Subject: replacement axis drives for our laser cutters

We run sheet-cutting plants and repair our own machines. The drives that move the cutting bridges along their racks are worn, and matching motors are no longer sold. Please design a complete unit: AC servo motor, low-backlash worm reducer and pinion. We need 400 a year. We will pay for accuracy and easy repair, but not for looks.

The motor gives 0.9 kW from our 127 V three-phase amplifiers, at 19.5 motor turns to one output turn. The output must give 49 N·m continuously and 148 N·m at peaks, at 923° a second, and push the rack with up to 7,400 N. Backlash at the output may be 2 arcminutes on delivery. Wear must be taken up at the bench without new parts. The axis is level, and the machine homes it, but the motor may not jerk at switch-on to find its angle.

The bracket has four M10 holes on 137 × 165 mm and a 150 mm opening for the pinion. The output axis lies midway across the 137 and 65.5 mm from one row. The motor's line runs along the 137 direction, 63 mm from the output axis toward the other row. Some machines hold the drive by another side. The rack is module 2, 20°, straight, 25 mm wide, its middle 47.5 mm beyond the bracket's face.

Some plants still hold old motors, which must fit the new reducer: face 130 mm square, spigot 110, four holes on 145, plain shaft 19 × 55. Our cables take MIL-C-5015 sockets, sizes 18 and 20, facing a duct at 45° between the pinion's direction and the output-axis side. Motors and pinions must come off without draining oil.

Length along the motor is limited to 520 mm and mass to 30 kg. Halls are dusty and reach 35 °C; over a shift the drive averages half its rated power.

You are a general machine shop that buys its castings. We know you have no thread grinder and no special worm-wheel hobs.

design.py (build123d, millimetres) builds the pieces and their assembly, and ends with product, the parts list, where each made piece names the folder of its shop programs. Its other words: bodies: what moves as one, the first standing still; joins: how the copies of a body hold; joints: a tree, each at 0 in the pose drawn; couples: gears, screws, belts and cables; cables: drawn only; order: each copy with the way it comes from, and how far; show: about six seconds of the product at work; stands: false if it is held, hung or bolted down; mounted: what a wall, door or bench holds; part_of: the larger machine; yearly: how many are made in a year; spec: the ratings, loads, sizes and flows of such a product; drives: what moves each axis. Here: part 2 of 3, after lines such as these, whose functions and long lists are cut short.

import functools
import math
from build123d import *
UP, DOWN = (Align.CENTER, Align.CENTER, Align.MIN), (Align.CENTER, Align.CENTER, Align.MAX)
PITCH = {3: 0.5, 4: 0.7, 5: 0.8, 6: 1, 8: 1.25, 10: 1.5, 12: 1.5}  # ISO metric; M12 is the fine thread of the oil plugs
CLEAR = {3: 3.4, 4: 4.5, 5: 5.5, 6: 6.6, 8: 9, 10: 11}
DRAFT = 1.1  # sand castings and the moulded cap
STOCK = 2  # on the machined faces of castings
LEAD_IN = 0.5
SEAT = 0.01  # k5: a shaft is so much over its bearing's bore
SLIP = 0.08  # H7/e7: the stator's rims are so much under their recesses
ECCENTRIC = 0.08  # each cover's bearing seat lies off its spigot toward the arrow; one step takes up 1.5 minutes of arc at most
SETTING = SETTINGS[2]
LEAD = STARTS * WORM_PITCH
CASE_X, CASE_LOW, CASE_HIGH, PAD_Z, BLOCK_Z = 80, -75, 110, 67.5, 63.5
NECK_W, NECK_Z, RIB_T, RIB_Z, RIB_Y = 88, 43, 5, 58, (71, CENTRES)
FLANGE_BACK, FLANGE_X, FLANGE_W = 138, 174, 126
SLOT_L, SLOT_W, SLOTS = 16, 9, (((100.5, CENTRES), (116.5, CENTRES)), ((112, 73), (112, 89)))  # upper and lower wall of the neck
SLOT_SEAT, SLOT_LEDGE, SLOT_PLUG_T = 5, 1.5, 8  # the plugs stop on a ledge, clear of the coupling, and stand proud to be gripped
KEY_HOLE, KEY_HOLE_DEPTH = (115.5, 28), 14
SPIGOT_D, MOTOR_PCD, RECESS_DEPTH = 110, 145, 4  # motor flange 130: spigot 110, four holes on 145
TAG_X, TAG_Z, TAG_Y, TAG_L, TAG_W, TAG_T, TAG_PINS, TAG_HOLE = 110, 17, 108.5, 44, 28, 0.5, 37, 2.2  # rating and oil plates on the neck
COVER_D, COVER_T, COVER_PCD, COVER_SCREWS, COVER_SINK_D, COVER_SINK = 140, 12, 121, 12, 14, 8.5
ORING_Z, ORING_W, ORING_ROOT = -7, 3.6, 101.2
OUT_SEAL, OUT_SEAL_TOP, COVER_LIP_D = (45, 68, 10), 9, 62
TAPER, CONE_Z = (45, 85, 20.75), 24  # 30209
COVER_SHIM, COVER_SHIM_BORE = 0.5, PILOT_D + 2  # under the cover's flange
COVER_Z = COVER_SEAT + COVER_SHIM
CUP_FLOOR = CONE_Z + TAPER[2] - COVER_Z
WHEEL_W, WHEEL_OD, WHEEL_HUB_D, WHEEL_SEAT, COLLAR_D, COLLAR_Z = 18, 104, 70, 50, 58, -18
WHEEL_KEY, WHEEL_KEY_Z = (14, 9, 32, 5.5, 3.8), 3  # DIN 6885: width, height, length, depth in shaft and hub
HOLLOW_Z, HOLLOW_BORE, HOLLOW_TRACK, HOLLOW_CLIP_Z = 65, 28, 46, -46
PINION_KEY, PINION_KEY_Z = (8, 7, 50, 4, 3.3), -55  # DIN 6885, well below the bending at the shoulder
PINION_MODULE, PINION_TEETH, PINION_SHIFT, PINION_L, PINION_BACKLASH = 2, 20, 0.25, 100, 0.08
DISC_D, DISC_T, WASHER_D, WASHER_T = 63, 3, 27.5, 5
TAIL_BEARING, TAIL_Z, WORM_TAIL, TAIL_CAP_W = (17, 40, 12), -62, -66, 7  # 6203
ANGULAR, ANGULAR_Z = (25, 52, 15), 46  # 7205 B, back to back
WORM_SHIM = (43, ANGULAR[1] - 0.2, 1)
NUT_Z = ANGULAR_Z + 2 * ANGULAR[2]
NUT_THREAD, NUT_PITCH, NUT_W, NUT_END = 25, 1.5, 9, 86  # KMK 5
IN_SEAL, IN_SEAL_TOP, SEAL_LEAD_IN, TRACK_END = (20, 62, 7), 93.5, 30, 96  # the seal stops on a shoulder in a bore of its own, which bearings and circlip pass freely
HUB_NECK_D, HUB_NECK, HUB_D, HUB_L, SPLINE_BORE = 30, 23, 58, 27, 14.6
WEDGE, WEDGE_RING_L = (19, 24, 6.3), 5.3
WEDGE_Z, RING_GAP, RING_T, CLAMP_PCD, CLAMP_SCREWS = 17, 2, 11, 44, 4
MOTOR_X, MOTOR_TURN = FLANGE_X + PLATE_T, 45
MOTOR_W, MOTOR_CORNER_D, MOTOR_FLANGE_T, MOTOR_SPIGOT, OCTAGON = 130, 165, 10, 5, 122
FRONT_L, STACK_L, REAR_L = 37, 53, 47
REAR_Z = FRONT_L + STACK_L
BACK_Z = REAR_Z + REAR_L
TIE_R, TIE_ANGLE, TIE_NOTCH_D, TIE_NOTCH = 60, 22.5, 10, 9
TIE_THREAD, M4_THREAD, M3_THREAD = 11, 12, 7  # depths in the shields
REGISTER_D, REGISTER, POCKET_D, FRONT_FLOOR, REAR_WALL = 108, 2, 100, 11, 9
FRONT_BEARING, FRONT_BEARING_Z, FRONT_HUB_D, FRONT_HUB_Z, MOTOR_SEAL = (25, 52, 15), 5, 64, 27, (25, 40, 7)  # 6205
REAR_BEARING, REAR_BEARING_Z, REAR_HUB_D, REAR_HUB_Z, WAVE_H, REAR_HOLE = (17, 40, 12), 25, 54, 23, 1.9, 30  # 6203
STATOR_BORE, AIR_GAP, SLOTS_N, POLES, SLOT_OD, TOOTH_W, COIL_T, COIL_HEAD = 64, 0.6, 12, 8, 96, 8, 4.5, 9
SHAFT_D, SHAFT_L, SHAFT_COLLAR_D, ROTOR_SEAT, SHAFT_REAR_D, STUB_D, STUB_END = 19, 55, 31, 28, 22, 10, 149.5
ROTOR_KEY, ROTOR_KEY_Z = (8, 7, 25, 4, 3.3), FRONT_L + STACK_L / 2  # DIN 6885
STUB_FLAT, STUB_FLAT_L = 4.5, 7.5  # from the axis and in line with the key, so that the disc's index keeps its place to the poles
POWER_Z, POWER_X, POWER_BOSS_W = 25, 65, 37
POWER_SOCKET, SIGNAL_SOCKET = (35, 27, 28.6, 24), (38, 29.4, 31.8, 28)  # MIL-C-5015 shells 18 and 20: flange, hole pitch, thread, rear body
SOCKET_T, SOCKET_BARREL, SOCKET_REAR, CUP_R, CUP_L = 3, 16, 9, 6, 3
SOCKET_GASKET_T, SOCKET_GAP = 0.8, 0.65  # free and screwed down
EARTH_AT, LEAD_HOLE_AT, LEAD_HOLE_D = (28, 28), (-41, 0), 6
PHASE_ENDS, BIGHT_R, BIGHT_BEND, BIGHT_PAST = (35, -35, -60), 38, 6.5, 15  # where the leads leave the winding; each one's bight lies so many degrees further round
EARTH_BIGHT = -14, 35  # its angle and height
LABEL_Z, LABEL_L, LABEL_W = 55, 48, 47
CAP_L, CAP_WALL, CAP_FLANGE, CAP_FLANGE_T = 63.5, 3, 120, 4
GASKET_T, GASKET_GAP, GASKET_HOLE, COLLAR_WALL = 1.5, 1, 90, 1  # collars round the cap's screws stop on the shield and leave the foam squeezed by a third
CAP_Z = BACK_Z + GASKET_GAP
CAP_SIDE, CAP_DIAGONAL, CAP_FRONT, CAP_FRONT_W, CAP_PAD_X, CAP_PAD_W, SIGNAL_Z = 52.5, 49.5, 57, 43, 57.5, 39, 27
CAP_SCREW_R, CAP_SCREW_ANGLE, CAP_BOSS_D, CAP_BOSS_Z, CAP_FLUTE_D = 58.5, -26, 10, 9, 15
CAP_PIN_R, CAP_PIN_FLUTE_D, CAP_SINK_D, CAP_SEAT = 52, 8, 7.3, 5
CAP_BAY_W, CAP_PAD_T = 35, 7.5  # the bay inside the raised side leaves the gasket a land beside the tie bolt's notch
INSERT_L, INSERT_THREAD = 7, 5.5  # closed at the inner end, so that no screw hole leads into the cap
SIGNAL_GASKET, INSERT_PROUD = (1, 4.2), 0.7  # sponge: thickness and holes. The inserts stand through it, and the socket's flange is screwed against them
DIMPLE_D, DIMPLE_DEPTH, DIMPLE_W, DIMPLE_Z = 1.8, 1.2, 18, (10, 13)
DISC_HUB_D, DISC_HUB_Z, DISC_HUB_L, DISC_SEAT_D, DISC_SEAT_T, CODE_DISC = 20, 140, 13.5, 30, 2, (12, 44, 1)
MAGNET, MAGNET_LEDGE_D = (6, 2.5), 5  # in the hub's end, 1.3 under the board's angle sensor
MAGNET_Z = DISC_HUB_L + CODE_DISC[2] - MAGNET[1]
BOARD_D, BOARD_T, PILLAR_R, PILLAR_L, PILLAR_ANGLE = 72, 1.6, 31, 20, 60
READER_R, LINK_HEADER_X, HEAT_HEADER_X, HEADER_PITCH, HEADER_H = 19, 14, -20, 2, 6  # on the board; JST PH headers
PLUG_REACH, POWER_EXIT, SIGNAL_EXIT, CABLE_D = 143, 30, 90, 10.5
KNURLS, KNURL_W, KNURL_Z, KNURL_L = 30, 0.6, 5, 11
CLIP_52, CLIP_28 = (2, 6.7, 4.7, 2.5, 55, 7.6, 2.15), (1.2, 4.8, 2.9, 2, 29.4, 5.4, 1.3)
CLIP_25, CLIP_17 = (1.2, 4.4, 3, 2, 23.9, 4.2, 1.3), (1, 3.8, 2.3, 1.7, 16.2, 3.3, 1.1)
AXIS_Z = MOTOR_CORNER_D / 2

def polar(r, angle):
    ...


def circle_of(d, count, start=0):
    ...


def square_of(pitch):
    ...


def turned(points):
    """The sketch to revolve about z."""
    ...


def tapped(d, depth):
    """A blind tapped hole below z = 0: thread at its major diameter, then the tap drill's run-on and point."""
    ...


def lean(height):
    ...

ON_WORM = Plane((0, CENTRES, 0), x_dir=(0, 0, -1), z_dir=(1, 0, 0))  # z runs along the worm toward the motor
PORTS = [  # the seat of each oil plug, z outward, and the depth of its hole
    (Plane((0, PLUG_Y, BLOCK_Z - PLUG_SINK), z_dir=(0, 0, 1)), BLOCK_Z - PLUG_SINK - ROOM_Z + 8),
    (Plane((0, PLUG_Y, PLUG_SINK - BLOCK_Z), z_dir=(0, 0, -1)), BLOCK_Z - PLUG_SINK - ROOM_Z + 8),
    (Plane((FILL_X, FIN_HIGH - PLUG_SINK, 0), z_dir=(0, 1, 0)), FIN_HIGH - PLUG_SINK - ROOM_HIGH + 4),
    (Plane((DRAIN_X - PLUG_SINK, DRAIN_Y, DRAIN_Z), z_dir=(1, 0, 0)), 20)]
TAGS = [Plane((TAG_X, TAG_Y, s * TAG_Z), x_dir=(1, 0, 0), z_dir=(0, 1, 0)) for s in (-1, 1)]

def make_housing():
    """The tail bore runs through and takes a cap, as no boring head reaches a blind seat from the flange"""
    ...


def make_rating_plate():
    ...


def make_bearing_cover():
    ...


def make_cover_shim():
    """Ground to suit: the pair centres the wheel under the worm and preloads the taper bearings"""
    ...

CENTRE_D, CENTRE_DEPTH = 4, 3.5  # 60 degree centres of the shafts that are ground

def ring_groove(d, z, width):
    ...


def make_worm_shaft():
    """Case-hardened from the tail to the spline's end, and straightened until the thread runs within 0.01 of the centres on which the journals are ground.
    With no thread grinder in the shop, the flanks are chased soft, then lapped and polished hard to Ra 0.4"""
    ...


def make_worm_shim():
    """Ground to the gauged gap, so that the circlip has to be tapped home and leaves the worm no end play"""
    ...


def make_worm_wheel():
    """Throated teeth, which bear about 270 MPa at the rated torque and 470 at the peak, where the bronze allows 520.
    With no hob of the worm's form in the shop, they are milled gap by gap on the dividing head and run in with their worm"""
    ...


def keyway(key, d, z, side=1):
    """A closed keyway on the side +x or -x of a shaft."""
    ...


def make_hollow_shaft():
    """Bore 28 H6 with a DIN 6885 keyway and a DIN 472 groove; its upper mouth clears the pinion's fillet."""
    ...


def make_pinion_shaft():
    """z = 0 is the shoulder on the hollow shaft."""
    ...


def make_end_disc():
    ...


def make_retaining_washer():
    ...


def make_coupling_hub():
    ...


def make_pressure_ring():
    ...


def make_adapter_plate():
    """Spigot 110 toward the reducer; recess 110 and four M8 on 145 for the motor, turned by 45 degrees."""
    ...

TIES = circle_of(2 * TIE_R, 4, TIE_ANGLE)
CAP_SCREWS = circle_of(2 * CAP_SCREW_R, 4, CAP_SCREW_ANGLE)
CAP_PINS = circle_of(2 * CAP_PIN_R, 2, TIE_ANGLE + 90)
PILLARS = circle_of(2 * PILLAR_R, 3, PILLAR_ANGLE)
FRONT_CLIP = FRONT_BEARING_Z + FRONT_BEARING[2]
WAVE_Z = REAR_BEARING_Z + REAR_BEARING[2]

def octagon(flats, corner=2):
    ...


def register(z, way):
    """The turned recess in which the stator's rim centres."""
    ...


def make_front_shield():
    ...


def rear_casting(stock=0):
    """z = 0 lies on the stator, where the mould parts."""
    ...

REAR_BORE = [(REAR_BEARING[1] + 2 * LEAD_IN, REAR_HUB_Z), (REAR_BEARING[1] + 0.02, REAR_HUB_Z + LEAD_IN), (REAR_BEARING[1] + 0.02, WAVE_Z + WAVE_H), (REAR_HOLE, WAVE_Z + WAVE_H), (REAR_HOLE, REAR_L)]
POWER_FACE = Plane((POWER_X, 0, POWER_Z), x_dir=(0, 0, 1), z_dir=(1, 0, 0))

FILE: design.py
def make_rear_shield():
    with BuildPart() as shield:
        add(rear_casting())
        revolve(turned([(0, REAR_HUB_Z), *REAR_BORE, (0, REAR_L)]), Axis.Z, mode=Mode.SUBTRACT)
        revolve(register(0, 1), Axis.Z, mode=Mode.SUBTRACT)
        with Locations(POWER_FACE):
            Box(2 * REAR_L, 2 * POWER_BOSS_W, 2 * STOCK, align=UP, mode=Mode.SUBTRACT)
            Cylinder(POWER_SOCKET[3] / 2 + 0.5, POWER_X - POCKET_D / 2 + 4, align=DOWN, mode=Mode.SUBTRACT)
            with Locations(*square_of(POWER_SOCKET[1])):
                add(tapped(3, M3_THREAD), mode=Mode.SUBTRACT)
        with BuildSketch(Plane.XY.offset(REAR_L)):  # notches for the heads of the tie bolts
            with PolarLocations(TIE_R + 5, 4, TIE_ANGLE):
                SlotCenterToCenter(10, TIE_NOTCH_D)
        extrude(amount=-TIE_NOTCH, mode=Mode.SUBTRACT)
        with Locations((0, 0, REAR_L)):
            with Locations(*TIES):
                Hole(CLEAR[5] / 2)
            with Locations(*CAP_SCREWS):
                add(tapped(4, M4_THREAD), mode=Mode.SUBTRACT)
            with Locations(*CAP_PINS):
                add(tapped(3, M3_THREAD), mode=Mode.SUBTRACT)
            for at, d in ((EARTH_AT, 4), (LEAD_HOLE_AT, LEAD_HOLE_D), *[(at, 3) for at in PILLARS]):
                with Locations(at):
                    Cylinder(d / 2, REAR_WALL + 1, align=DOWN, mode=Mode.SUBTRACT)
    return shield.part


SHAFT_PROFILE = [(SHAFT_D, -SHAFT_L, 1), (SHAFT_D, -MOTOR_SPIGOT - 2), (FRONT_BEARING[0] + SEAT, -MOTOR_SPIGOT - 2, 1.2), (FRONT_BEARING[0] + SEAT, FRONT_CLIP), (SHAFT_COLLAR_D, FRONT_CLIP), (SHAFT_COLLAR_D, FRONT_L),
                 (ROTOR_SEAT - 0.04, FRONT_L), (ROTOR_SEAT - 0.04, REAR_Z + 2, LEAD_IN), (SHAFT_REAR_D, REAR_Z + 2), (SHAFT_REAR_D, REAR_Z + REAR_BEARING_Z), (REAR_BEARING[0] + SEAT, REAR_Z + REAR_BEARING_Z),
                 (REAR_BEARING[0] + SEAT, DISC_HUB_Z, 1), (STUB_D - 0.02, DISC_HUB_Z), (STUB_D - 0.02, STUB_END, LEAD_IN)]


def make_motor_shaft():
    with BuildPart() as shaft:
        revolve(turned([(0, CENTRE_DEPTH - SHAFT_L), (CENTRE_D, -SHAFT_L), *SHAFT_PROFILE, (CENTRE_D, STUB_END), (0, STUB_END - CENTRE_DEPTH)]), Axis.Z)
        revolve(ring_groove(CLIP_25[4], FRONT_BEARING_Z - CLIP_25[6], CLIP_25[6]), Axis.Z, mode=Mode.SUBTRACT)
        add(keyway(ROTOR_KEY, ROTOR_SEAT, ROTOR_KEY_Z), mode=Mode.SUBTRACT)
        with Locations((STUB_FLAT, 0, STUB_END)):
            Box(STUB_D, STUB_D, STUB_FLAT_L, align=(Align.MIN, Align.CENTER, Align.MAX), mode=Mode.SUBTRACT)
    return shaft.part


def make_motor_plate():
    with BuildPart() as plate:
        with BuildSketch():
            RectangleRounded(LABEL_L, LABEL_W, 1)
        extrude(amount=TAG_T)
    return plate.part


# ---------------------------------------------------------------- encoder

DISC_HUB_PROFILE = [(DISC_HUB_D, 0, LEAD_IN), (DISC_HUB_D, DISC_HUB_L - DISC_SEAT_T), (DISC_SEAT_D, DISC_HUB_L - DISC_SEAT_T), (DISC_SEAT_D, DISC_HUB_L), (CODE_DISC[0] - 0.06, DISC_HUB_L), (CODE_DISC[0] - 0.06, DISC_HUB_L + CODE_DISC[2])]
STUB_BORE = [(STUB_D, 0, 0.3), (STUB_D, STUB_END - DISC_HUB_Z + 0.5)]
MAGNET_BORE = [(MAGNET[0] + 0.05, MAGNET_Z + MAGNET[1], 0.3), (MAGNET[0] + 0.05, MAGNET_Z)]
SET_SCREW_Z = 5.5


def make_disc_hub():
    with BuildPart() as hub:
        revolve(turned([*DISC_HUB_PROFILE, *MAGNET_BORE, (MAGNET_LEDGE_D, MAGNET_Z), (MAGNET_LEDGE_D, STUB_BORE[1][1]), *STUB_BORE[::-1]]), Axis.Z)
        with Locations(Plane.YZ):
            with Locations((0, SET_SCREW_Z)):
                Cylinder(1.5, DISC_HUB_D, align=UP, mode=Mode.SUBTRACT)  # M3
    return hub.part


def make_magnet():
    with BuildPart() as magnet:
        Cylinder(MAGNET[0] / 2, MAGNET[1], align=UP)
    return magnet.part


def make_encoder_board():
    with BuildPart() as board:
        Cylinder(BOARD_D / 2, BOARD_T, align=UP)
        with Locations(*PILLARS):
            Hole(1.6)
    return board.part


def cap_body(inset, z0, z1):
    """The drafted hood from z0 to z1; with inset, the room inside it."""
    side, diagonal = CAP_SIDE - inset - lean(z0), (CAP_DIAGONAL - inset - lean(z0)) * math.sqrt(2)
    flute = lambda d: Cone(d / 2 + inset + lean(z0), d / 2 + inset + lean(z1), z1 - z0, align=UP, mode=Mode.SUBTRACT)
    with BuildPart() as hood:
        with BuildSketch(Plane.XY.offset(z0)):
            Rectangle(2 * side, 2 * side)
            Rectangle(diagonal * math.sqrt(2), diagonal * math.sqrt(2), rotation=45, mode=Mode.INTERSECT)
        extrude(amount=z1 - z0, taper=DRAFT)
        with Locations(*[(x, y, z0) for x, y in CAP_SCREWS]):
            flute(CAP_FLUTE_D)
        with Locations(*[(x, y, z0) for x, y in CAP_PINS]):
            flute(CAP_PIN_FLUTE_D)
        with BuildSketch(Plane.XY.offset(z0)):  # the raised side that carries the socket
            with Locations(((CAP_FRONT - inset - lean(z0)) / 2, 0)):
                RectangleRounded(CAP_FRONT - inset - lean(z0), (CAP_BAY_W if inset else CAP_FRONT_W) - 2 * lean(z0), 4 if inset else 4.6)
        extrude(amount=z1 - z0, taper=DRAFT)
    return hood.part


SIGNAL_FACE = Plane((CAP_PAD_X, 0, SIGNAL_Z), x_dir=(0, 0, 1), z_dir=(1, 0, 0))
DIMPLES = [Vector(CAP_DIAGONAL - lean(z), s * DIMPLE_W / 2, z).rotate(Axis.Z, -MOTOR_TURN) for z in DIMPLE_Z for s in (-1, 1)]


@functools.cache
def cap_moulding():
    with BuildPart() as cap:
        add(cap_body(0, 0, CAP_L))
        extrude(octagon(CAP_FLANGE, 3), amount=CAP_FLANGE_T, taper=DRAFT)
        with Locations(*CAP_SCREWS):
            Cone(CAP_BOSS_D / 2, CAP_BOSS_D / 2 - lean(CAP_BOSS_Z), CAP_BOSS_Z, align=UP)
        with BuildSketch(SIGNAL_FACE):  # flat pad of the signal socket
            with Locations(((CAP_PAD_W / 2 - SIGNAL_Z) / 2, 0)):
                Rectangle(CAP_PAD_W / 2 + SIGNAL_Z, CAP_PAD_W)
        extrude(amount=-CAP_WALL, taper=-DRAFT)
        add(cap_body(CAP_WALL, 0, CAP_L - CAP_WALL), mode=Mode.SUBTRACT)
        for spots, d in ((CAP_SCREWS, CLEAR[4]), (CAP_PINS, CLEAR[3])):
            with Locations(*spots):
                Cone(d / 2 + COLLAR_WALL - 0.05, d / 2 + COLLAR_WALL, GASKET_GAP, align=DOWN)  # collars
                Cone(d / 2 + 0.05, d / 2, GASKET_GAP, align=DOWN, mode=Mode.SUBTRACT)
                Cone(d / 2, d / 2 + lean(CAP_SEAT), CAP_SEAT, align=UP, mode=Mode.SUBTRACT)
        with Locations(*[(x, y, CAP_SEAT) for x, y in CAP_SCREWS]):
            Cone(CAP_SINK_D / 2, CAP_SINK_D / 2 + lean(CAP_SEAT), CAP_SEAT, align=UP, mode=Mode.SUBTRACT)
        with Locations(SIGNAL_FACE):
            Cylinder(SIGNAL_SOCKET[3] / 2 + 0.5, CAP_PAD_T, align=DOWN, mode=Mode.SUBTRACT)
            with Locations(*square_of(SIGNAL_SOCKET[1])):
                Cylinder(2, CAP_PAD_T, align=DOWN, mode=Mode.SUBTRACT)  # for M3 heat-set inserts
    return cap.part


def make_encoder_cap():
    with BuildPart() as cap:
        add(cap_moulding())
        with Locations(*[Plane(at, z_dir=(*polar(1, -MOTOR_TURN), 0)) for at in DIMPLES]):
            Cylinder(DIMPLE_D / 2, 2 * DIMPLE_DEPTH, mode=Mode.SUBTRACT)
    return cap.part


GASKET_HOLES = [(x, y, CLEAR[d] + 2 * COLLAR_WALL + 0.2) for spots, d in ((CAP_SCREWS, 4), (CAP_PINS, 3)) for x, y in spots] + [(0, 0, GASKET_HOLE)]


def make_cap_gasket():  # closed-cell EPDM
    with BuildPart() as gasket:
        with BuildSketch():
            add(octagon(CAP_FLANGE, 3))
            for x, y, d in GASKET_HOLES:
                with Locations((x, y)):
                    Circle(d / 2, mode=Mode.SUBTRACT)
        extrude(amount=GASKET_T)
    return gasket.part


# ---------------------------------------------------------------- bought: the wound stator and its rotor

def make_stator_stack():
    with BuildPart() as stack:
        extrude(octagon(OCTAGON, 3), amount=STACK_L)
        with Locations((0, 0, STACK_L / 2)):
            Cylinder((REGISTER_D - SLIP) / 2, STACK_L + 2 * REGISTER)
            with Locations((0, 0, (STACK_L + REGISTER) / 2), (0, 0, -(STACK_L + REGISTER) / 2)):
                Cylinder(REGISTER_D / 2 - 3, REGISTER, mode=Mode.SUBTRACT)
        with BuildSketch():
            Circle(SLOT_OD / 2)
            Circle(STATOR_BORE / 2 + 2, mode=Mode.SUBTRACT)
            with PolarLocations(SLOT_OD / 2 - 8, SLOTS_N):
                Rectangle(20, TOOTH_W, mode=Mode.SUBTRACT)
            Circle(STATOR_BORE / 2)
            with PolarLocations(STATOR_BORE / 2 + 1, SLOTS_N, 180 / SLOTS_N):
                Rectangle(3, 2.5)  # slot mouths
            with Locations(*TIES):
                Circle(CLEAR[5] / 2)
        extrude(amount=STACK_L, mode=Mode.SUBTRACT)
    return stack.part


COIL_R, LINK_Z = (STATOR_BORE / 2 + 3, SLOT_OD / 2 - 1), STACK_L + COIL_HEAD + 2


def make_stator_winding():
    """Twelve coils, each round its tooth, and the ring that links them in star."""
    with BuildPart() as coil:
        with BuildSketch(Plane.YZ.offset(COIL_R[0])):
            with Locations((0, STACK_L / 2)):
                SlotOverall(STACK_L + 2 * COIL_HEAD, TOOTH_W + 2 * COIL_T, rotation=90)
                Rectangle(TOOTH_W, STACK_L, mode=Mode.SUBTRACT)
        extrude(amount=COIL_R[1] - COIL_R[0])
    with BuildPart() as winding:
        with PolarLocations(0, SLOTS_N):
            add(coil.part)
        revolve(turned([(2 * COIL_R[0] + 6, LINK_Z - 3), (2 * COIL_R[1] - 2, LINK_Z - 3), (2 * COIL_R[1] - 2, LINK_Z), (2 * COIL_R[0] + 6, LINK_Z)]), Axis.Z)
    return winding.part


def make_rotor():
    outer = STATOR_BORE / 2 - AIR_GAP
    with BuildPart() as rotor:
        with BuildSketch():
            Circle(outer)
            Circle(ROTOR_SEAT / 2, mode=Mode.SUBTRACT)
            Rectangle(ROTOR_SEAT / 2 + ROTOR_KEY[4], ROTOR_KEY[0], align=(Align.MIN, Align.CENTER), mode=Mode.SUBTRACT)
            with PolarLocations(outer, POLES):
                Rectangle(7, 3, mode=Mode.SUBTRACT)  # between the magnets
            with PolarLocations(21, POLES, 180 / POLES):
                Circle(3.5, mode=Mode.SUBTRACT)
        extrude(amount=STACK_L)
    return rotor.part


# ---------------------------------------------------------------- bought: sockets and plugs

def make_socket_gasket(flange, holes, thread, rear, thickness=SOCKET_GASKET_T, hole=3.2):
    with BuildPart() as gasket:
        with BuildSketch():
            RectangleRounded(flange, flange, 3)
            Circle(rear / 2 + 0.5, mode=Mode.SUBTRACT)
            with Locations(*square_of(holes)):
                Circle(hole / 2, mode=Mode.SUBTRACT)
        extrude(amount=thickness)
    return gasket.part


def make_socket(flange, holes, thread, rear):
    """Box-mounting receptacle; z = 0 lies on its gasket. Only the four solder cups that are wired are drawn"""
    with BuildPart() as socket:
        with BuildSketch():
            RectangleRounded(flange, flange, 3)
            with Locations(*square_of(holes)):
                Circle(1.6, mode=Mode.SUBTRACT)
        extrude(amount=SOCKET_T)
        top = SOCKET_T + SOCKET_BARREL
        revolve(turned([(0, -SOCKET_REAR), (rear, -SOCKET_REAR, 1), (rear, 0), (thread, 0), (thread, top, LEAD_IN), (thread - 5, top), (thread - 5, SOCKET_T + 2), (0, SOCKET_T + 2)]), Axis.Z)
        with Locations((0, 0, -SOCKET_REAR)):
            with PolarLocations(CUP_R, 4, 45):
                Cylinder(1.5, CUP_L, align=DOWN)  # solder cups
        with Locations((thread / 2 - 2.5, 0, top)):
            Box(2, 2, SOCKET_BARREL - 1, align=DOWN)  # polarising key
    return socket.part


def make_plug(thread, nut, body, elbow, reach, gland):
    """Elbow plug with coupling nut, on the socket's z = 0; the cable leaves along +x through the gland's (diameter, length, flats) steps."""
    low, top, axis = SOCKET_T + 3, SOCKET_T + SOCKET_BARREL, reach - elbow / 2
    with BuildPart() as plug:
        revolve(turned([(thread, low), (nut, low, 1), (nut, low + 18, 1), (body - 3, low + 18), (body - 3, low + 20), (body, low + 20, LEAD_IN), (body, low + 33, 1), (elbow - 2, low + 33), (elbow - 2, low + 35),
                        (elbow, low + 35), (elbow, reach), (0, reach), (0, SOCKET_T + 2), (thread - 7.5, SOCKET_T + 2), (thread - 7.5, top), (thread, top)]), Axis.Z)
        with BuildSketch(Plane.XY.offset(low + KNURL_Z)):  # straight knurl of the coupling nut
            with PolarLocations(nut / 2, KNURLS):
                Rectangle(KNURL_W, KNURL_W, rotation=45)
        extrude(amount=KNURL_L, mode=Mode.SUBTRACT)
        with Locations((0, 0, axis)):
            Box(gland[0][1], elbow, elbow, align=(Align.MIN, Align.CENTER, Align.CENTER))
        x = gland[0][1]
        for d, length, flats in gland[1:]:
            with BuildSketch(Plane((x, 0, axis), x_dir=(0, 0, 1), z_dir=(1, 0, 0))):
                RegularPolygon(d / 2, 6, major_radius=False) if flats else Circle(d / 2)
            extrude(amount=length)
            x += length
        fillet(plug.faces().sort_by(Axis.X)[-1].edges(), 4)
        with Locations(Plane((x, 0, axis), z_dir=(1, 0, 0))):
            Cylinder(CABLE_D / 2 + 0.3, 10, align=DOWN, mode=Mode.SUBTRACT)
    return plug.part


POWER_PLUG = (POWER_SOCKET[2], 35, 33, 28, PLUG_REACH - POWER_X - SOCKET_GAP, ((28, 11, 0), (27, 11, 0), (22, 4, 1), (23, 10, 0)))
SIGNAL_PLUG = (SIGNAL_SOCKET[2], 39, 36, 33, PLUG_REACH - CAP_PAD_X - INSERT_PROUD, ((33, 9, 0), (32, 8, 0), (33, 5, 1), (24, 6, 1), (23, 13, 0)))


# ---------------------------------------------------------------- bought: bearings, seals and fasteners

def make_ring(bore, outer, width):
    with BuildPart() as ring:
        Cylinder(outer / 2, width, align=UP)
        Hole(bore / 2)
    return ring.part


def make_inner_ring(bore, outer, width):
    return make_ring(bore, bore + 0.32 * (outer - bore), width)


def make_outer_ring(bore, outer, width):
    inside = bore + 0.32 * (outer - bore) + 0.2
    with BuildPart() as ring:
        revolve(turned([(inside, 0), (outer, 0, 0.3), (outer, width, 0.3), (inside, width)]), Axis.Z)
    return ring.part


BALL_PCD, BALL_D, BALLS = (ANGULAR[0] + ANGULAR[1]) / 2, 7.9, 13


def make_angular_inner():
    bore, outer, width = ANGULAR
    with BuildPart() as ring:
        revolve(turned([(bore, 0, 0.6), (BALL_PCD - 7, 0), (BALL_PCD - 7, width / 2), (BALL_PCD - 3, width / 2 + 3), (BALL_PCD - 3, width), (bore, width, 0.6)]), Axis.Z)
        with Locations((0, 0, width / 2)):
            with PolarLocations(BALL_PCD / 2, BALLS):
                Sphere(BALL_D / 2)
    return ring.part


def make_angular_outer():
    """Its back lies on z = 0."""
    bore, outer, width = ANGULAR
    with BuildPart() as ring:
        revolve(turned([(BALL_PCD + 3, 0), (outer, 0, 0.6), (outer, width, 0.6), (BALL_PCD + 7, width), (BALL_PCD + 7, width / 2), (BALL_PCD + 3, width / 2)]), Axis.Z)
        with Locations((0, 0, width / 2)):
            Torus(BALL_PCD / 2, BALL_D / 2 + 0.03, mode=Mode.SUBTRACT)
    return ring.part


CUP_W, CONE_W, ROLLER_D, ROLLERS, CUP_ANGLE, ROLLER_LEAN, APEX, ROLLER_AT = 16, 19, 9.4, 19, 14.931, 13.06, -129.426, 143.826  # 30209


def make_cup():
    """Its back lies on z = 0."""
    slope = math.tan(math.radians(CUP_ANGLE))
    with BuildPart() as ring:
        Cylinder(TAPER[1] / 2, CUP_W, align=UP)
        fillet(ring.edges().filter_by(GeomType.CIRCLE).sort_by(Axis.Z)[0], 1.5)
        Cone(0.04 - APEX * slope, 0.04 + (CUP_W - APEX) * slope, CUP_W, align=UP, mode=Mode.SUBTRACT)
    return ring.part


def make_cone():
    bore, outer, width = TAPER
    half = math.radians(CUP_ANGLE - ROLLER_LEAN)
    slope, long = math.tan(math.radians(ROLLER_LEAN) - half), 0.68 * CONE_W
    low, high = width - 0.87 * CONE_W, width - 0.19 * CONE_W
    r_low, r_high = (low - APEX) * slope + 0.05, (high - APEX) * slope + 0.05
    cage, flare = (bore + outer) / 4 + 0.2 * ROLLER_D, 0.41 * CONE_W * math.tan(math.radians(ROLLER_LEAN))
    with BuildPart() as ring:
        with Locations((0, 0, (low + high) / 2)):
            Cone(cage - flare, cage + flare, 0.82 * CONE_W)
            Cone(cage - flare - 0.12 * ROLLER_D, cage + flare - 0.12 * ROLLER_D, 0.82 * CONE_W, mode=Mode.SUBTRACT)
        with Locations(*[Rot(0, 0, 360 * k / ROLLERS) * Pos(0, 0, APEX) * Rot(0, ROLLER_LEAN, 0) * Pos(0, 0, ROLLER_AT) for k in range(ROLLERS)]):
            Cone((ROLLER_AT - long / 2) * math.tan(half), (ROLLER_AT + long / 2) * math.tan(half), long)
        with BuildSketch(Plane.XZ):
            Polygon((bore / 2, width - CONE_W), (r_low + 0.12 * ROLLER_D, width - CONE_W), (r_low + 0.12 * ROLLER_D, low), (r_low, low), (r_high, high),
                    (r_high + 0.35 * ROLLER_D, high), (r_high + 0.35 * ROLLER_D, width), (bore / 2, width), align=None)
        revolve(axis=Axis.Z)
        fillet(ring.edges().filter_by(GeomType.CIRCLE).group_by(Axis.Z)[-1].sort_by(SortBy.RADIUS)[0], 1.5)
    return ring.part


def make_lip_seal(shaft, bore, w):
    """The air side lies on z = 0."""
    r, h = shaft / 2, (bore - shaft) / 2
    ring = [(0.93, 0), (1, 0.1), (1, 0.9), (0.93, 1), (0.76, 1), (0.72, 0.95), (0.72, 0.28)]
    lip = [(0.3, 0.28), (0.25, 0.42), (0.3, 0.56), (0.3, 0.76), (0.36, 0.8), (0.36, 0.88), (0.3, 0.95), (0.23, 0.95), (0, 0.72), (0.205, 0.28), (0.22, 0)]
    with BuildPart() as seal:
        with BuildSketch(Plane.XZ):
            with BuildLine():
                Polyline(*[(r + a * h, b * w) for a, b in ring], *[(r + a * w, b * w) for a, b in lip], close=True)
            make_face()
            with Locations((r + 0.34 * w, 0.66 * w)):
                Circle(0.07 * w)  # garter spring
        revolve(axis=Axis.Z)
    return seal.part


def make_tail_cap():
    d = TAIL_BEARING[1]
    with BuildPart() as cap:
        revolve(turned([(0, 0), (d, 0, LEAD_IN), (d, TAIL_CAP_W, LEAD_IN), (d - 4, TAIL_CAP_W), (d - 4, 2), (0, 2)]), Axis.Z)
    return cap.part


def make_slot_plug():
    """z = 0 lies on the ledge in the slot."""
    with BuildPart() as plug:
        with BuildSketch():
            SlotCenterToCenter(SLOT_L, SLOT_W)
        extrude(amount=SLOT_PLUG_T)
    return plug.part


def make_o_ring():
    with BuildPart() as ring:
        Torus(51.5, 1.5)
    return ring.part


def make_bore_clip(t, lug, b, hole, groove, gap, slot):
    outer = groove / 2
    reach, across = outer - lug + hole, gap / 2 + hole
    turn = math.asin(across / reach)
    with BuildPart() as ring:
        with BuildSketch() as flat:
            Circle(outer + b)
            with Locations((0, -0.2 * b)):
                Circle(outer - 0.8 * b, mode=Mode.SUBTRACT)
            with Locations(Rot(0, 0, math.degrees(turn)) * Pos(-gap / 4, -outer)):
                Rectangle(2 * hole + gap / 2, 2 * lug)
            mirror(about=Plane.YZ)
            Circle(outer, mode=Mode.INTERSECT)
            Rectangle(gap, 2 * outer, align=(Align.CENTER, Align.MAX), mode=Mode.SUBTRACT)
            fillet(flat.vertices(), 0.2 * b)
            with Locations(*[(side * across, -reach * math.cos(turn)) for side in (-1, 1)]):
                Circle(hole / 2, mode=Mode.SUBTRACT)
        extrude(amount=t)
    return ring.part


def make_shaft_clip(t, lug, b, hole, groove, gap, slot):
    inner, across = groove / 2, gap / 2 + hole
    down = math.sqrt((inner + lug - hole) ** 2 - across ** 2)
    with BuildPart() as ring:
        with BuildSketch() as flat:
            with Locations((0, 0.2 * b)):
                Circle(inner + 0.8 * b)
            with Locations((-across, -0.6 * inner), (across, -0.6 * inner)):
                Rectangle(2 * hole, inner + lug, align=(Align.CENTER, Align.MAX))
            Circle(inner + lug, mode=Mode.INTERSECT)
            Circle(inner, mode=Mode.SUBTRACT)
            Rectangle(gap, inner + 2 * lug, align=(Align.CENTER, Align.MAX), mode=Mode.SUBTRACT)
            fillet(flat.vertices(), 0.15 * b)
            with Locations((-across, -down), (across, -down)):
                Circle(hole / 2, mode=Mode.SUBTRACT)
        extrude(amount=t)
    return ring.part


def make_key(width, height, length, *depths):
    with BuildPart() as key:
        with BuildSketch():
            SlotOverall(length, width)
        extrude(amount=height)
        chamfer(key.edges().group_by(Axis.Z)[0] + key.edges().group_by(Axis.Z)[-1], 0.4)
    return key.part


def make_locknut():
    with BuildPart() as nut:
        revolve(turned([(NUT_THREAD, 0), (32, 0), (38, 2), (38, NUT_W), (NUT_THREAD, NUT_W)]), Axis.Z)
        with PolarLocations(19, 4):
            Box(4, 5, 2 * NUT_W, mode=Mode.SUBTRACT)
    return nut.part


def make_wedge_sleeve(inner):
    """Drawn as the screws have wedged it: 0.02 tight on the shaft and in the hub."""
    bore, outer, length = WEDGE
    cone = lambda z: (bore + outer) / 2 + 0.6 * (z - length / 2)
    z0, z1, d = (length - WEDGE_RING_L, length, bore - 0.02) if inner else (0, WEDGE_RING_L, outer + 0.02)
    with BuildPart() as sleeve:
        revolve(turned([(d, z0), (cone(z0), z0), (cone(z1), z1), (d, z1)]), Axis.Z)
    return sleeve.part


def make_wave_washer():
    """Drawn 0.3 higher than its room, so that it presses."""
    wave = (WAVE_H + 0.3 - 0.5) / 2
    edge = lambda d: Edge.make_spline([(*polar(d / 2, a), wave + wave * math.cos(math.radians(3 * a))) for a in range(0, 360, 10)], periodic=True)
    with BuildPart() as washer:
        extrude(Face.make_surface_from_curves(edge(33.2), edge(39.6)), amount=0.5, dir=(0, 0, 1))
    return washer.part


def hex_socket(top, flats, depth):
    with BuildPart() as socket:
        with BuildSketch(Plane.XY.offset(top)):
            RegularPolygon(flats / 2, 6, major_radius=False)
        extrude(amount=-depth)
    return socket.part


def make_cap_screw(d, length):
    head, key = {3: (5.5, 2.5), 4: (7, 3), 5: (8.5, 4), 6: (10, 5), 8: (13, 6)}[d]
    with BuildPart() as screw:
        revolve(turned([(0, -length), (d, -length, min(0.12 * d, 0.6)), (d, 0), (head, 0), (head, d, 0.09 * d), (0, d)]), Axis.Z)
        add(hex_socket(d, key, 0.55 * d), mode=Mode.SUBTRACT)
    return screw.part


def make_hex_bolt(d, length):
    flats, head = {8: (13, 5.3), 10: (16, 6.4)}[d]
    with BuildPart() as bolt:
        revolve(turned([(0, -length), (d, -length, 0.6), (d, 0), (flats, 0), (1.16 * flats, 0.15 * head), (1.16 * flats, 0.85 * head), (flats, head), (0, head)]), Axis.Z)
        add(hex_socket(head, flats, head + length), mode=Mode.INTERSECT)
    return bolt.part


def make_set_screw(d, length):
    with BuildPart() as screw:
        revolve(turned([(0, -length), (d, -length, min(0.12 * d, 0.6)), (d, 0), (0, 0)]), Axis.Z)
        add(hex_socket(0, d / 2, 0.39 * length), mode=Mode.SUBTRACT)
    return screw.part


def make_oil_plug():
    with BuildPart() as plug:
        revolve(turned([(0, -12), (12, -12, 1.05), (12, -2.25), (9.6, -2.25), (9.6, 0), (17, 0), (17, 3, 0.5), (0, 3)]), Axis.Z)
        add(hex_socket(3, 6, 7), mode=Mode.SUBTRACT)
    return plug.part


def make_pillar():
    with BuildPart() as pillar:
        Cylinder(0.59 * 5.5, PILLAR_L, align=UP)
        chamfer(pillar.edges().filter_by(GeomType.CIRCLE), 0.44)
        with BuildSketch():
            RegularPolygon(5.5 / 2, 6, major_radius=False, rotation=30)
        extrude(amount=PILLAR_L, mode=Mode.INTERSECT)
        revolve(turned([(0, -6), (3, -6, 0.3), (3, -0.75), (2.35, -0.75), (2.35, 0), (0, 0)]), Axis.Z)
        with Locations((0, 0, PILLAR_L)):
            Cylinder(1.5, 6, align=DOWN, mode=Mode.SUBTRACT)
    return pillar.part


def make_drive_pin():
    with BuildPart() as pin:
        revolve(turned([(0, -5), (2, -5, 0.3), (2, 0), (3.5, 0), (3, 0.7), (1.6, 1.15), (0, 1.2)]), Axis.Z)
    return pin.part


def make_insert():
    with BuildPart() as insert:
        Cylinder(2, INSERT_L, align=DOWN)
        Cylinder(1.5, INSERT_THREAD, align=DOWN, mode=Mode.SUBTRACT)
    return insert.part


def make_earth_tag():
    with BuildPart() as tag:
        with BuildSketch():
            Circle(4)
            with Locations((3.4, 0)):
                Rectangle(6.8, 2.8)
            Circle(2.15, mode=Mode.SUBTRACT)
        extrude(amount=0.75)
        with BuildSketch(Plane.YZ.offset(6.2)):
            with Locations((0, 1.65)):
                Circle(1.65)
                Circle(0.9, mode=Mode.SUBTRACT)
        extrude(amount=4.8)
    return tag.part


def make_lock_washer(bore, outer, t):
    """Pressed flat."""
    with BuildPart() as washer:
        add(make_ring(bore, outer, t))
        with Locations(Location((outer / 2, 0, t / 2), (30, 0, 0))):
            Box(outer / 2, t / 3, 4 * t, mode=Mode.SUBTRACT)
    return washer.part


def make_lead_bush():
    with BuildPart() as bush:
        revolve(turned([(4, -10), (LEAD_HOLE_D + 0.2, -10, LEAD_IN), (LEAD_HOLE_D + 0.2, 0), (7.5, 0), (7.5, 1.5), (4, 1.5)]), Axis.Z)
    return bush.part


# ---------------------------------------------------------------- places

FLIP = Rot(180, 0, 0)
CASE = Pos(0, 0, AXIS_Z)
SLOT_SEATS = [CASE * Pos((a[0] + b[0]) / 2, (a[1] + b[1]) / 2) * turn * Pos(0, 0, NECK_Z - SLOT_SEAT) for (a, b), turn in zip(SLOTS, (Rot(0, 0, 0), FLIP * Rot(0, 0, 90)))]
COVERS = [CASE * Rot(0, 0, SETTING) * flip * Pos(0, 0, COVER_Z) for flip in (Rot(0, 0, 0), FLIP)]
OUTPUT = CASE * Pos(*polar(ECCENTRIC, SETTING))
KEYED = OUTPUT * Rot(0, 0, 90)  # the pinion's key faces the worm
PINION = KEYED * Pos(0, 0, HOLLOW_Z)
WORM = CASE * ON_WORM.location
WORM_TURN = -360 * polar(ECCENTRIC, SETTING)[0] / LEAD  # so that its thread meets a gap of the wheel
MOTOR = WORM * Pos(0, 0, MOTOR_X) * Rot(0, 0, 180 + MOTOR_TURN)
SPLINED = WORM * Rot(0, 0, WORM_TURN)
COUPLING = SPLINED * Pos(0, 0, MOTOR_X - SHAFT_L)
REAR, CAP = MOTOR * Pos(0, 0, REAR_Z), MOTOR * Pos(0, 0, CAP_Z)

POWER_PAD, SIGNAL_PAD = REAR * POWER_FACE.location, CAP * SIGNAL_FACE.location
POWER, SIGNAL = POWER_PAD * Pos(0, 0, SOCKET_GAP), SIGNAL_PAD * Pos(0, 0, INSERT_PROUD)
BOARD = MOTOR * Pos(0, 0, BACK_Z + PILLAR_L)
EARTH = REAR * Pos(*EARTH_AT, REAR_L - REAR_WALL) * FLIP * Rot(0, 0, 40)
up = lambda z: Pos(0, 0, z)

if __name__ == "__main__":
    cover, cup, cone, out_seal, o_ring = make_bearing_cover(), make_cup(), make_cone(), make_lip_seal(*OUT_SEAL), make_o_ring()
    cover_shim, angular_inner, angular_outer = make_cover_shim(), make_angular_inner(), make_angular_outer()
    m8, m8_washer, m8_bolt, m6, tie, m4, m3, m3_short = make_cap_screw(8, 16), make_ring(8.4, 16, 1.6), make_hex_bolt(8, 25), make_cap_screw(6, 40), make_cap_screw(5, 100), make_cap_screw(4, 16), make_cap_screw(3, 8), make_cap_screw(3, 6)
    oil_plug, copper_ring, tag, drive_pin, pillar, insert, clip_52 = make_oil_plug(), make_ring(12.2, 16, 1.5), make_rating_plate(), make_drive_pin(), make_pillar(), make_insert(), make_bore_clip(*CLIP_52)
    small_inner, small_outer, m3_long, m8_lock, slot_plug = make_inner_ring(*TAIL_BEARING), make_outer_ring(*TAIL_BEARING), make_cap_screw(3, 10), make_lock_washer(8.1, 14.8, 2), make_slot_plug()
    seats = [place * Pos(ECCENTRIC, 0) for place in COVERS]
    pair = [WORM * up(ANGULAR_Z + ANGULAR[2]) * flip for flip in (FLIP, Rot(0, 0, 0))]
    assembly = Compound(children=[
        CASE * make_housing(),  # Housing-1
        *[place * cover for place in COVERS],  # Bearing cover
        *[place * Pos(x, y, COVER_T - COVER_SINK) * m8 for place in COVERS for x, y in circle_of(COVER_PCD, COVER_SCREWS)],  # Cover screw
        *[place * up(ORING_Z) * o_ring for place in COVERS],  # Cover O ring
        *[place * up(-COVER_SHIM) * cover_shim for place in COVERS],  # Cover shim
        *[place * up(CUP_FLOOR) * FLIP * cup for place in seats],  # Output bearing cup
        *[place * up(CUP_FLOOR) * FLIP * cone for place in seats],  # Output bearing cone
        *[place * up(OUT_SEAL_TOP) * FLIP * out_seal for place in seats],  # Output seal
        KEYED * make_hollow_shaft(),  # Hollow shaft-1
        KEYED * Rot(0, 0, 180) * make_worm_wheel(),  # Worm wheel-1
        KEYED * Plane((WHEEL_KEY[3] - WHEEL_SEAT / 2, 0, WHEEL_KEY_Z), x_dir=(0, 0, 1), z_dir=(-1, 0, 0)).location * make_key(*WHEEL_KEY),  # Wheel key-1
        PINION * make_pinion_shaft(),  # Pinion shaft-1
        PINION * Plane((HOLLOW_BORE / 2 - PINION_KEY[3], 0, PINION_KEY_Z), x_dir=(0, 0, 1), z_dir=(1, 0, 0)).location * make_key(*PINION_KEY),  # Pinion key-1
        PINION * up(PINION_L) * make_end_disc(),  # End disc-1
        PINION * up(PINION_L + DISC_T) * Rot(0, 0, 20) * make_hex_bolt(10, 20),  # Disc bolt-1
        KEYED * up(HOLLOW_CLIP_Z - CLIP_28[0]) * Rot(0, 0, 90) * make_bore_clip(*CLIP_28),  # Pinion circlip-1
        KEYED * up(HOLLOW_CLIP_Z - CLIP_28[0] - WASHER_T) * make_retaining_washer(),  # Retaining washer-1
        KEYED * up(HOLLOW_CLIP_Z - CLIP_28[0] - WASHER_T) * FLIP * make_cap_screw(8, 25),  # Retaining screw-1
        SPLINED * make_worm_shaft(),  # Worm shaft-1
        *[place * angular_inner for place in pair],  # Worm bearing inner ring
        *[place * angular_outer for place in pair],  # Worm bearing outer ring
        WORM * up(NUT_Z) * make_locknut(),  # Locknut-1
        WORM * up(NUT_Z) * make_worm_shim(),  # Worm shim-1
        WORM * up(NUT_Z + WORM_SHIM[2]) * clip_52,  # Bearing circlip-1
        WORM * up(IN_SEAL_TOP) * FLIP * make_lip_seal(*IN_SEAL),  # Input seal-1
        WORM * up(TAIL_Z) * small_inner,  # Tail bearing inner ring-1
        WORM * up(TAIL_Z) * small_outer,  # Tail bearing outer ring-1
        WORM * up(TAIL_Z - CLIP_17[0]) * make_shaft_clip(*CLIP_17),  # Tail circlip-1
        WORM * up(1 - CASE_X) * make_tail_cap(),  # Tail cap-1
        *[CASE * seat.location * copper_ring for seat, _ in PORTS],  # Sealing ring
        *[CASE * seat.location * up(1.5) * oil_plug for seat, _ in PORTS],  # Oil plug
        CASE * Pos(*KEY_HOLE, NECK_Z - 1.5) * make_set_screw(10, 10),  # Neck plug-1
        *[place * slot_plug for place in SLOT_SEATS],  # Slot plug
        *[CASE * place.location * tag for place in TAGS],  # Rating plate
        *[CASE * place.location * Pos(s * TAG_PINS / 2, 0, TAG_T) * drive_pin for place in TAGS for s in (-1, 1)],  # Plate pin
        COUPLING * make_coupling_hub(),  # Coupling hub-1
        COUPLING * up(WEDGE_Z) * make_wedge_sleeve(False),  # Outer wedge sleeve-1
        COUPLING * up(WEDGE_Z) * make_wedge_sleeve(True),  # Inner wedge sleeve-1
        COUPLING * up(HUB_L + RING_GAP) * make_pressure_ring(),  # Pressure ring-1
        *[COUPLING * Pos(x, y) * FLIP * m6 for x, y in circle_of(CLAMP_PCD, CLAMP_SCREWS)],  # Coupling screw
        WORM * up(FLANGE_X) * make_adapter_plate(),  # Adapter plate-1
        *[WORM * Pos(x, y, MOTOR_X - COVER_SINK) * m8 for x, y in circle_of(MOTOR_PCD, 4, 45)],  # Plate screw
        MOTOR * make_front_shield(),  # Front shield-1
        *[MOTOR * Pos(x, y, MOTOR_FLANGE_T) * m8_washer for x, y in circle_of(MOTOR_PCD, 4, 45)],  # Motor washer
        *[MOTOR * Pos(x, y, MOTOR_FLANGE_T + 1.6) * m8_lock for x, y in circle_of(MOTOR_PCD, 4, 45)],  # Motor lock washer
        *[MOTOR * Pos(x, y, MOTOR_FLANGE_T + 1.6 + 2) * m8_bolt for x, y in circle_of(MOTOR_PCD, 4, 45)],  # Motor bolt
        MOTOR * make_motor_shaft(),  # Motor shaft-1
        MOTOR * up(FRONT_BEARING_Z) * make_inner_ring(*FRONT_BEARING),  # Front bearing inner ring-1
        MOTOR * up(FRONT_BEARING_Z) * make_outer_ring(*FRONT_BEARING),  # Front bearing outer ring-1
        MOTOR * up(FRONT_CLIP) * clip_52,  # Bearing circlip-2
        MOTOR * up(FRONT_BEARING_Z - CLIP_25[0]) * make_shaft_clip(*CLIP_25),  # Shaft circlip-1
        MOTOR * up(-MOTOR_SPIGOT) * make_lip_seal(*MOTOR_SEAL),  # Motor seal-1
        MOTOR * up(FRONT_L) * make_stator_stack(),  # Stator stack-1
        MOTOR * up(FRONT_L) * make_stator_winding(),  # Stator winding-1
        MOTOR * up(FRONT_L) * make_rotor(),  # Rotor-1
        MOTOR * Plane((ROTOR_SEAT / 2 - ROTOR_KEY[3], 0, ROTOR_KEY_Z), x_dir=(0, 0, 1), z_dir=(1, 0, 0)).location * make_key(*ROTOR_KEY),  # Rotor key-1
        MOTOR * Plane((OCTAGON / 2 + 0.1, 0, LABEL_Z), x_dir=(0, 0, 1), z_dir=(1, 0, 0)).location * make_motor_plate(),  # Motor plate-1
        REAR * make_rear_shield(),  # Rear shield-1
        REAR * up(REAR_BEARING_Z) * small_inner,  # Rear bearing inner ring-1
        REAR * up(REAR_BEARING_Z) * small_outer,  # Rear bearing outer ring-1
        REAR * up(WAVE_Z) * make_wave_washer(),  # Wave washer-1
        *[REAR * Pos(x, y, REAR_L - TIE_NOTCH) * tie for x, y in TIES],  # Tie bolt
        EARTH * make_earth_tag(),  # Earth tag-1
        EARTH * up(0.75) * make_lock_washer(4.1, 7.6, 0.9),  # Earth lock washer-1
        EARTH * up(0.75 + 0.9) * make_cap_screw(4, 8),  # Earth screw-1
        REAR * Pos(*LEAD_HOLE_AT, REAR_L) * make_lead_bush(),  # Lead bush-1
        MOTOR * up(DISC_HUB_Z) * make_disc_hub(),  # Disc hub-1
        MOTOR * Plane((STUB_FLAT + 5, 0, DISC_HUB_Z + SET_SCREW_Z), z_dir=(1, 0, 0)).location * make_set_screw(3, 5),  # Hub set screw-1
        MOTOR * up(DISC_HUB_Z + DISC_HUB_L) * make_ring(*CODE_DISC),  # Code disc-1
        MOTOR * up(DISC_HUB_Z + MAGNET_Z) * make_magnet(),  # Encoder magnet-1
        *[MOTOR * Pos(x, y, BACK_Z) * pillar for x, y in PILLARS],  # Pillar
        BOARD * make_encoder_board(),  # Encoder board-1
        *[BOARD * Pos(x, y, BOARD_T) * m3_short for x, y in PILLARS],  # Board screw
        MOTOR * up(BACK_Z) * make_cap_gasket(),  # Cap gasket-1
        CAP * make_encoder_cap(),  # Encoder cap-1
        *[CAP * Pos(x, y, CAP_SEAT) * m4 for x, y in CAP_SCREWS],  # Cap screw
        *[CAP * Pos(x, y, CAP_FLANGE_T) * m3_long for x, y in CAP_PINS],  # Small cap screw
        *[SIGNAL * Pos(x, y) * insert for x, y in square_of(SIGNAL_SOCKET[1])],  # Cap insert
        POWER_PAD * make_socket_gasket(*POWER_SOCKET),  # Power socket gasket-1
        SIGNAL_PAD * make_socket_gasket(*SIGNAL_SOCKET, *SIGNAL_GASKET),  # Signal socket gasket-1
        POWER * make_socket(*POWER_SOCKET),  # Power socket-1
        SIGNAL * make_socket(*SIGNAL_SOCKET),  # Signal socket-1
        *[place * Pos(x, y, SOCKET_T) * m3 for place, size in ((POWER, POWER_SOCKET), (SIGNAL, SIGNAL_SOCKET)) for x, y in square_of(size[1])],  # Socket screw
        POWER * Rot(0, 0, 180 - POWER_EXIT) * make_plug(*POWER_PLUG),  # Power plug-1
        SIGNAL * Rot(0, 0, 180 - SIGNAL_EXIT) * make_plug(*SIGNAL_PLUG),  # Signal plug-1
    ])


def made(folder, material, finish, **more):
    return {"folder": folder, "material": material, "finish": finish, **more}


def bought(name, material, finish, grams, **more):
    return {"bought": name, "material": material, "finish": finish, "grams": grams, **more}


def thread(male, d, z0, z1, at=(0, 0), pitch=None):
    return {"male": male, "d": d, "pitch": pitch or PITCH[d], "from": [*at, z0], "to": [*at, z1]}


def copies(name, count, first=1):
    return [f"{name}-{k}" for k in range(first, first + count)]


def point(place, *at):
    return [round(v, 2) for v in (place * Pos(*at)).position]


def way(place, *to):
    return [round(v, 4) for v in (place * Pos(*to)).position - place.position]


def put(names, side=None, travel=40, **more):
    return {"put": [names] if isinstance(names, str) else names, **({"from": side, "travel": travel} if side else {}), **more}


def lead(d, finish, *stops):
    """A cable through (place, point, direction) stops on the frame."""
    return {"d": d, "finish": finish, "through": [["frame", point(place, *at), way(place, *to)] for place, at, to in stops]}


def loose_cable(plug, size, path):
    """From a plug's gland through points that count from the middle of the case."""
    mouth = (sum(step[1] for step in size[5]) - 9, 0, size[4] - size[3] / 2)
    ahead = [Vector(b) - Vector(a) for a, b in zip([Vector(point(plug, *mouth)) - CASE.position, *path], [*path[1:], path[-1]])]
    return lead(CABLE_D, "#f0b020 plastic", (plug, mouth, (1, 0, 0)), (plug, (mouth[0] + 11, 0, mouth[2]), (1, 0, 0)), *[(CASE, at, tuple(to.normalized())) for at, to in zip(path, ahead)])


def from_cup(socket, k):
    return socket, (*polar(CUP_R, 45 + 90 * k), -SOCKET_REAR - CUP_L), (0, 0, -1)


def on_winding(angle, to):
    return REAR, (*polar(sum(COIL_R) / 2 + 1, angle), LINK_Z - STACK_L), (0, 0, to)


def bight(angle, z):
    """A lead runs out beside the bearing's hub, turns here and comes back along the wall, so that the power socket can be soldered outside the shield."""
    side = math.copysign(1, angle)
    turn = REAR * Rot(0, 0, angle) * Pos(BIGHT_R, 0, z)
    return [(turn, (*polar(BIGHT_BEND, side * a), 0), (*polar(1, side * (a - 90)), 0)) for a in (180, 135, 90, 45, 0)]


def into_header(x, y):
    return BOARD, (x, y, BOARD_T + HEADER_H), (0, 0, -1)


# Leads inside the motor
PHASES = [lead(1.8, f"{colour} plastic", from_cup(POWER, cup), *bight(end + math.copysign(BIGHT_PAST, end), POWER_Z + polar(CUP_R, 45 + 90 * cup)[0]), on_winding(end, -1))
          for colour, cup, end in zip(("red", "white", "black"), (2, 1, 0), PHASE_ENDS)]
EARTH_LEAD = lead(1.8, "green plastic", from_cup(POWER, 3), *bight(*EARTH_BIGHT), (EARTH, (8, 0, 1.65), (-1, 0, 0)))
HEAT_LEADS = [lead(1.2, "white plastic", on_winding(180 - 1.4 * s, 1), *[(REAR, (LEAD_HOLE_AT[0], s, z), (0, 0, 1)) for z in (REAR_L - REAR_WALL, REAR_L + PILLAR_L + 5)],
                   (BOARD, (HEAT_HEADER_X - 10, s, 19), (1, 0, 0)), into_header(HEAT_HEADER_X, s * HEADER_PITCH / 2)) for s in (-1, 1)]
SLACK = (34, 23, (-0.3, 0, 1)), (10, 36, (-1, 0, 0)), (-10, 28, (0, 0, -1)), (4, 20, (1, 0, 0))  # a loop, so that the lead is plugged in with the cap held beside the motor
SIGNAL_LEADS = [lead(1.2, f"{colour} plastic", from_cup(SIGNAL, cup), *[(BOARD, (x, pin * HEADER_PITCH, z), to) for x, z, to in SLACK], into_header(LINK_HEADER_X, pin * HEADER_PITCH))
                for colour, cup, pin in (("red", 0, -1.5), ("black", 1, -0.5), ("blue", 2, 0.5), ("yellow", 3, 1.5))]
TO_MOTOR, TO_TAIL, ABOVE, BELOW, TO_PLUGS = [1, 0, 0], [-1, 0, 0], [0, 0, 1], [0, 0, -1], way(MOTOR, 1, 0, 0)
STEEL, BLACK, PRIMER = "ground steel", "#26282b paint", "#8f746a paint"
TAPER_NAME, ANGULAR_NAME, WEDGE_NAME = "taper roller bearing 30209, 45 x 85 x 20.75", "angular contact ball bearing 7205 B, 25 x 52 x 15", "taper locking element 19 x 24 x 6.3"
STATOR_NAME = "frameless servo motor 122 x 53, 8 poles, 127 V 4.6 A 0.9 kW, 3 N m, with thermostat"
SHELL_PITCH = 1.41

product = {
    "name": "Servo axis drive with low-backlash worm reducer",
    "yearly": 400,
    "pieces": {
        "Housing": made("housing", "aluminium A356", "cast aluminium"),
        "Bearing cover": made("bearing_cover", "aluminium A356", "cast aluminium"),
        "Cover shim": made("cover_shim", "steel DC01", STEEL),
        "Worm shim": made("worm_shim", "steel DC01", STEEL),
        "Worm shaft": made("worm_shaft", "case-hardening steel 16MnCr5", STEEL),
        "Worm wheel": made("worm_wheel", "phosphor bronze", "bronze"),  # CuSn12Ni
        "Hollow shaft": made("hollow_shaft", "alloy steel 42CrMo4", STEEL),
        "Pinion shaft": made("pinion_shaft", "case-hardening steel 16MnCr5", "blackened steel"),
        "End disc": made("end_disc", "mild steel S235", PRIMER),
        "Retaining washer": made("retaining_washer", "steel C45", "blackened steel"),
        "Coupling hub": made("coupling_hub", "alloy steel 42CrMo4", "steel"),
        "Pressure ring": made("pressure_ring", "steel C45", "steel"),
        "Adapter plate": made("adapter_plate", "mild steel S235", PRIMER),
        "Rating plate": made("rating_plate", "aluminium 5052-H32", "aluminium"),
        "Front shield": made("front_shield", "aluminium A356", BLACK),
        "Rear shield": made("rear_shield", "aluminium A356", BLACK),
        "Motor shaft": made("motor_shaft", "alloy steel 42CrMo4", STEEL),
        "Motor plate": made("motor_plate", "aluminium 5052-H32", "aluminium"),
        "Disc hub": made("disc_hub", "aluminium 6061-T6", "aluminium"),
        "Encoder board": made("encoder_board", "FR4", "green"),
        "Cap gasket": made("cap_gasket", "foam", "black rubber"),
        "Encoder cap": made("encoder_cap", "PBT-GF30", "#f0384a plastic"),
        "Stator stack": bought(STATOR_NAME, "laminated silicon steel", BLACK, 2500),
        "Stator winding": bought(STATOR_NAME, "copper", "copper", 700),
        "Rotor": bought(STATOR_NAME, "steel with neodymium magnets", "nickel", 800),
        "Code disc": bought("reflective encoder code disc 44 x 12 x 1, 1024 lines", "glass", "chrome", 3.5),
        "Encoder magnet": bought("disc magnet 6 x 2.5, N35H, magnetised across its diameter", "neodymium", "nickel", 0.5),
        "Output bearing cup": bought(TAPER_NAME, "bearing steel 100Cr6", STEEL, 158),
        "Output bearing cone": bought(TAPER_NAME, "bearing steel 100Cr6", STEEL, 322),
        "Worm bearing inner ring": bought(ANGULAR_NAME, "bearing steel 100Cr6", STEEL, 68),
        "Worm bearing outer ring": bought(ANGULAR_NAME, "bearing steel 100Cr6", STEEL, 62),
        **{f"{place} bearing {ring} ring": {"bought": name} for place, name in (("Tail", "BEARING 6203"), ("Front", "BEARING 6205"), ("Rear", "BEARING 6203")) for ring in ("inner", "outer")},
        "Wave washer": bought("wave spring washer for bearing 6203, 39.6 x 33.2 x 0.5, 70 N", "spring steel", "bright steel", 1.4, flexible=True),
        "Locknut": bought("bearing locknut KMK 5 with locking insert, M25 x 1.5, 38 x 9", "steel C45", "steel", 30, threads=[thread(False, NUT_THREAD, 0, NUT_W, pitch=NUT_PITCH)]),
        "Bearing circlip": bought("bore circlip DIN 472 52 x 2, groove 55 x 2.15", "spring steel", "blackened spring steel", 8.8, flexible=True),
        "Pinion circlip": bought("bore circlip DIN 472 28 x 1.2, groove 29.4 x 1.3", "spring steel", "blackened spring steel", 1.8, flexible=True),
        "Shaft circlip": bought("shaft circlip DIN 471 25 x 1.2, groove 23.9 x 1.3", "spring steel", "blackened spring steel", 1.8, flexible=True),
        "Tail circlip": bought("shaft circlip DIN 471 17 x 1, groove 16.2 x 1.1", "spring steel", "blackened spring steel", 0.8, flexible=True),
        "Wheel key": bought("parallel key DIN6885 A 14 x 9 x 32, steel C45", "steel C45", "bright steel", 29),
        "Pinion key": bought("parallel key DIN6885 A 8 x 7 x 50, steel C45", "steel C45", "bright steel", 21),
        "Rotor key": bought("parallel key DIN6885 A 8 x 7 x 25, steel C45", "steel C45", "bright steel", 10),
        "Outer wedge sleeve": bought(WEDGE_NAME, "spring steel", "steel", 4),
        "Inner wedge sleeve": bought(WEDGE_NAME, "spring steel", "steel", 4),
        "Output seal": bought("rotary shaft seal 45 x 68 x 10, type A, nbr", "rubber NBR", "black rubber", 38),
        "Input seal": bought("rotary shaft seal 20 x 62 x 7, type A, fkm", "rubber FKM", "black rubber", 33),
        "Motor seal": bought("rotary shaft seal 25 x 40 x 7, type A, nbr", "rubber NBR", "black rubber", 11),
        "Tail cap": bought("bore end cap 40 x 7, steel covered with nbr", "rubber NBR", "black rubber", 12),
        "Slot plug": bought("oblong plug for a slot 25 x 9, cut 0.5 over size from 8 mm nbr sheet", "rubber NBR", "black rubber", 2),
        "Cover O ring": {"bought": "ORING 100x3"},
        "Oil plug": bought("screw plug DIN908 M12x1.5, steel, hexagon socket 6", "mild steel S235", "zinc steel", 13.4, threads=[thread(True, 12, -2.25, -12)]),
        "Sealing ring": bought("flat sealing ring DIN 7603 12 x 16 x 1.5, copper, for M12", "copper, annealed", "copper", 1.1),
        "Plate pin": bought("grooved pin 2 x 5, round head, steel, ISO 8746", "mild steel", "zinc steel", 0.2),
        "Pillar": bought("male-female hexagon standoff M3 x 20 + 6, 5.5 across flats, brass", "brass", "brass", 4.5, threads=[thread(True, 3, -0.75, -6), thread(False, 3, PILLAR_L, PILLAR_L - 6)]),
        "Earth tag": bought("crimp ring terminal M4, bare, 0.5-1.5 mm2", "copper, tinned", "tin", 0.6),
        "Power socket": bought("box receptacle MS3102 18-10P, 4 pins, 500 V 23 A", "aluminium", "#3a3d3c paint", 35, threads=[thread(True, POWER_SOCKET[2], SOCKET_T, SOCKET_T + SOCKET_BARREL, pitch=SHELL_PITCH)]),
        "Signal socket": bought("box receptacle MS3102 20-29P, 17 pins, 500 V 13 A", "aluminium", "#3a3d3c paint", 45, threads=[thread(True, SIGNAL_SOCKET[2], SOCKET_T, SOCKET_T + SOCKET_BARREL, pitch=SHELL_PITCH)]),
        "Power plug": bought("elbow cable plug MS3108 18-10S with gland, 500 V 23 A", "aluminium", "nickel", 130, threads=[thread(False, POWER_SOCKET[2], SOCKET_T + 3, SOCKET_T + SOCKET_BARREL, pitch=SHELL_PITCH)]),
        "Signal plug": bought("elbow cable plug MS3108 20-29S with gland, 500 V 13 A", "aluminium", "nickel", 170, threads=[thread(False, SIGNAL_SOCKET[2], SOCKET_T + 3, SOCKET_T + SOCKET_BARREL, pitch=SHELL_PITCH)]),
        "Power socket gasket": bought("flange gasket for MS3102 shell 18, 35 x 35 x 0.8, nbr", "rubber NBR", "black rubber", 0.7),
        "Signal socket gasket": bought("flange gasket for MS3102 shell 20, 38 x 38 x 1, closed-cell EPDM sponge", "foam", "black rubber", 0.1),
        "Lead bush": bought("collared cable bush for a 6 mm hole, 4 x 10, silicone", "silicone", "white rubber", 0.3),
        "Earth lock washer": bought("spring lock washer M4, DIN 127 B, 4.1 x 7.6 x 0.9", "zinc steel", "zinc steel", 0.2),
        "Motor lock washer": bought("spring lock washer M8, DIN 127 B, 8.1 x 14.8 x 2", "spring steel", "blackened spring steel", 1.6),
        "Cap insert": bought("closed-end heat-set insert M3 x 7, for a 4 mm hole, brass", "brass", "brass", 0.4, threads=[thread(False, 3, 0, -INSERT_THREAD)]),
        "Motor washer": {"bought": "ISO7089 M8"},
        **{name: {"bought": size, "finish": "blackened steel"} for name, size in {
            "Cover screw": "ISO4762 M8x16", "Plate screw": "ISO4762 M8x16", "Retaining screw": "ISO4762 M8x25", "Coupling screw": "ISO4762 M6x40", "Tie bolt": "ISO4762 M5x100", "Cap screw": "ISO4762 M4x16",
            "Small cap screw": "ISO4762 M3x10", "Socket screw": "ISO4762 M3x8", "Neck plug": "ISO4026 M10x10", "Hub set screw": "ISO4026 M3x5"}.items()},
        **{name: {"bought": size} for name, size in {"Disc bolt": "ISO4017 M10x20", "Motor bolt": "ISO4017 M8x25", "Earth screw": "ISO4762 M4x8", "Board screw": "ISO4762 M3x6"}.items()},
    },
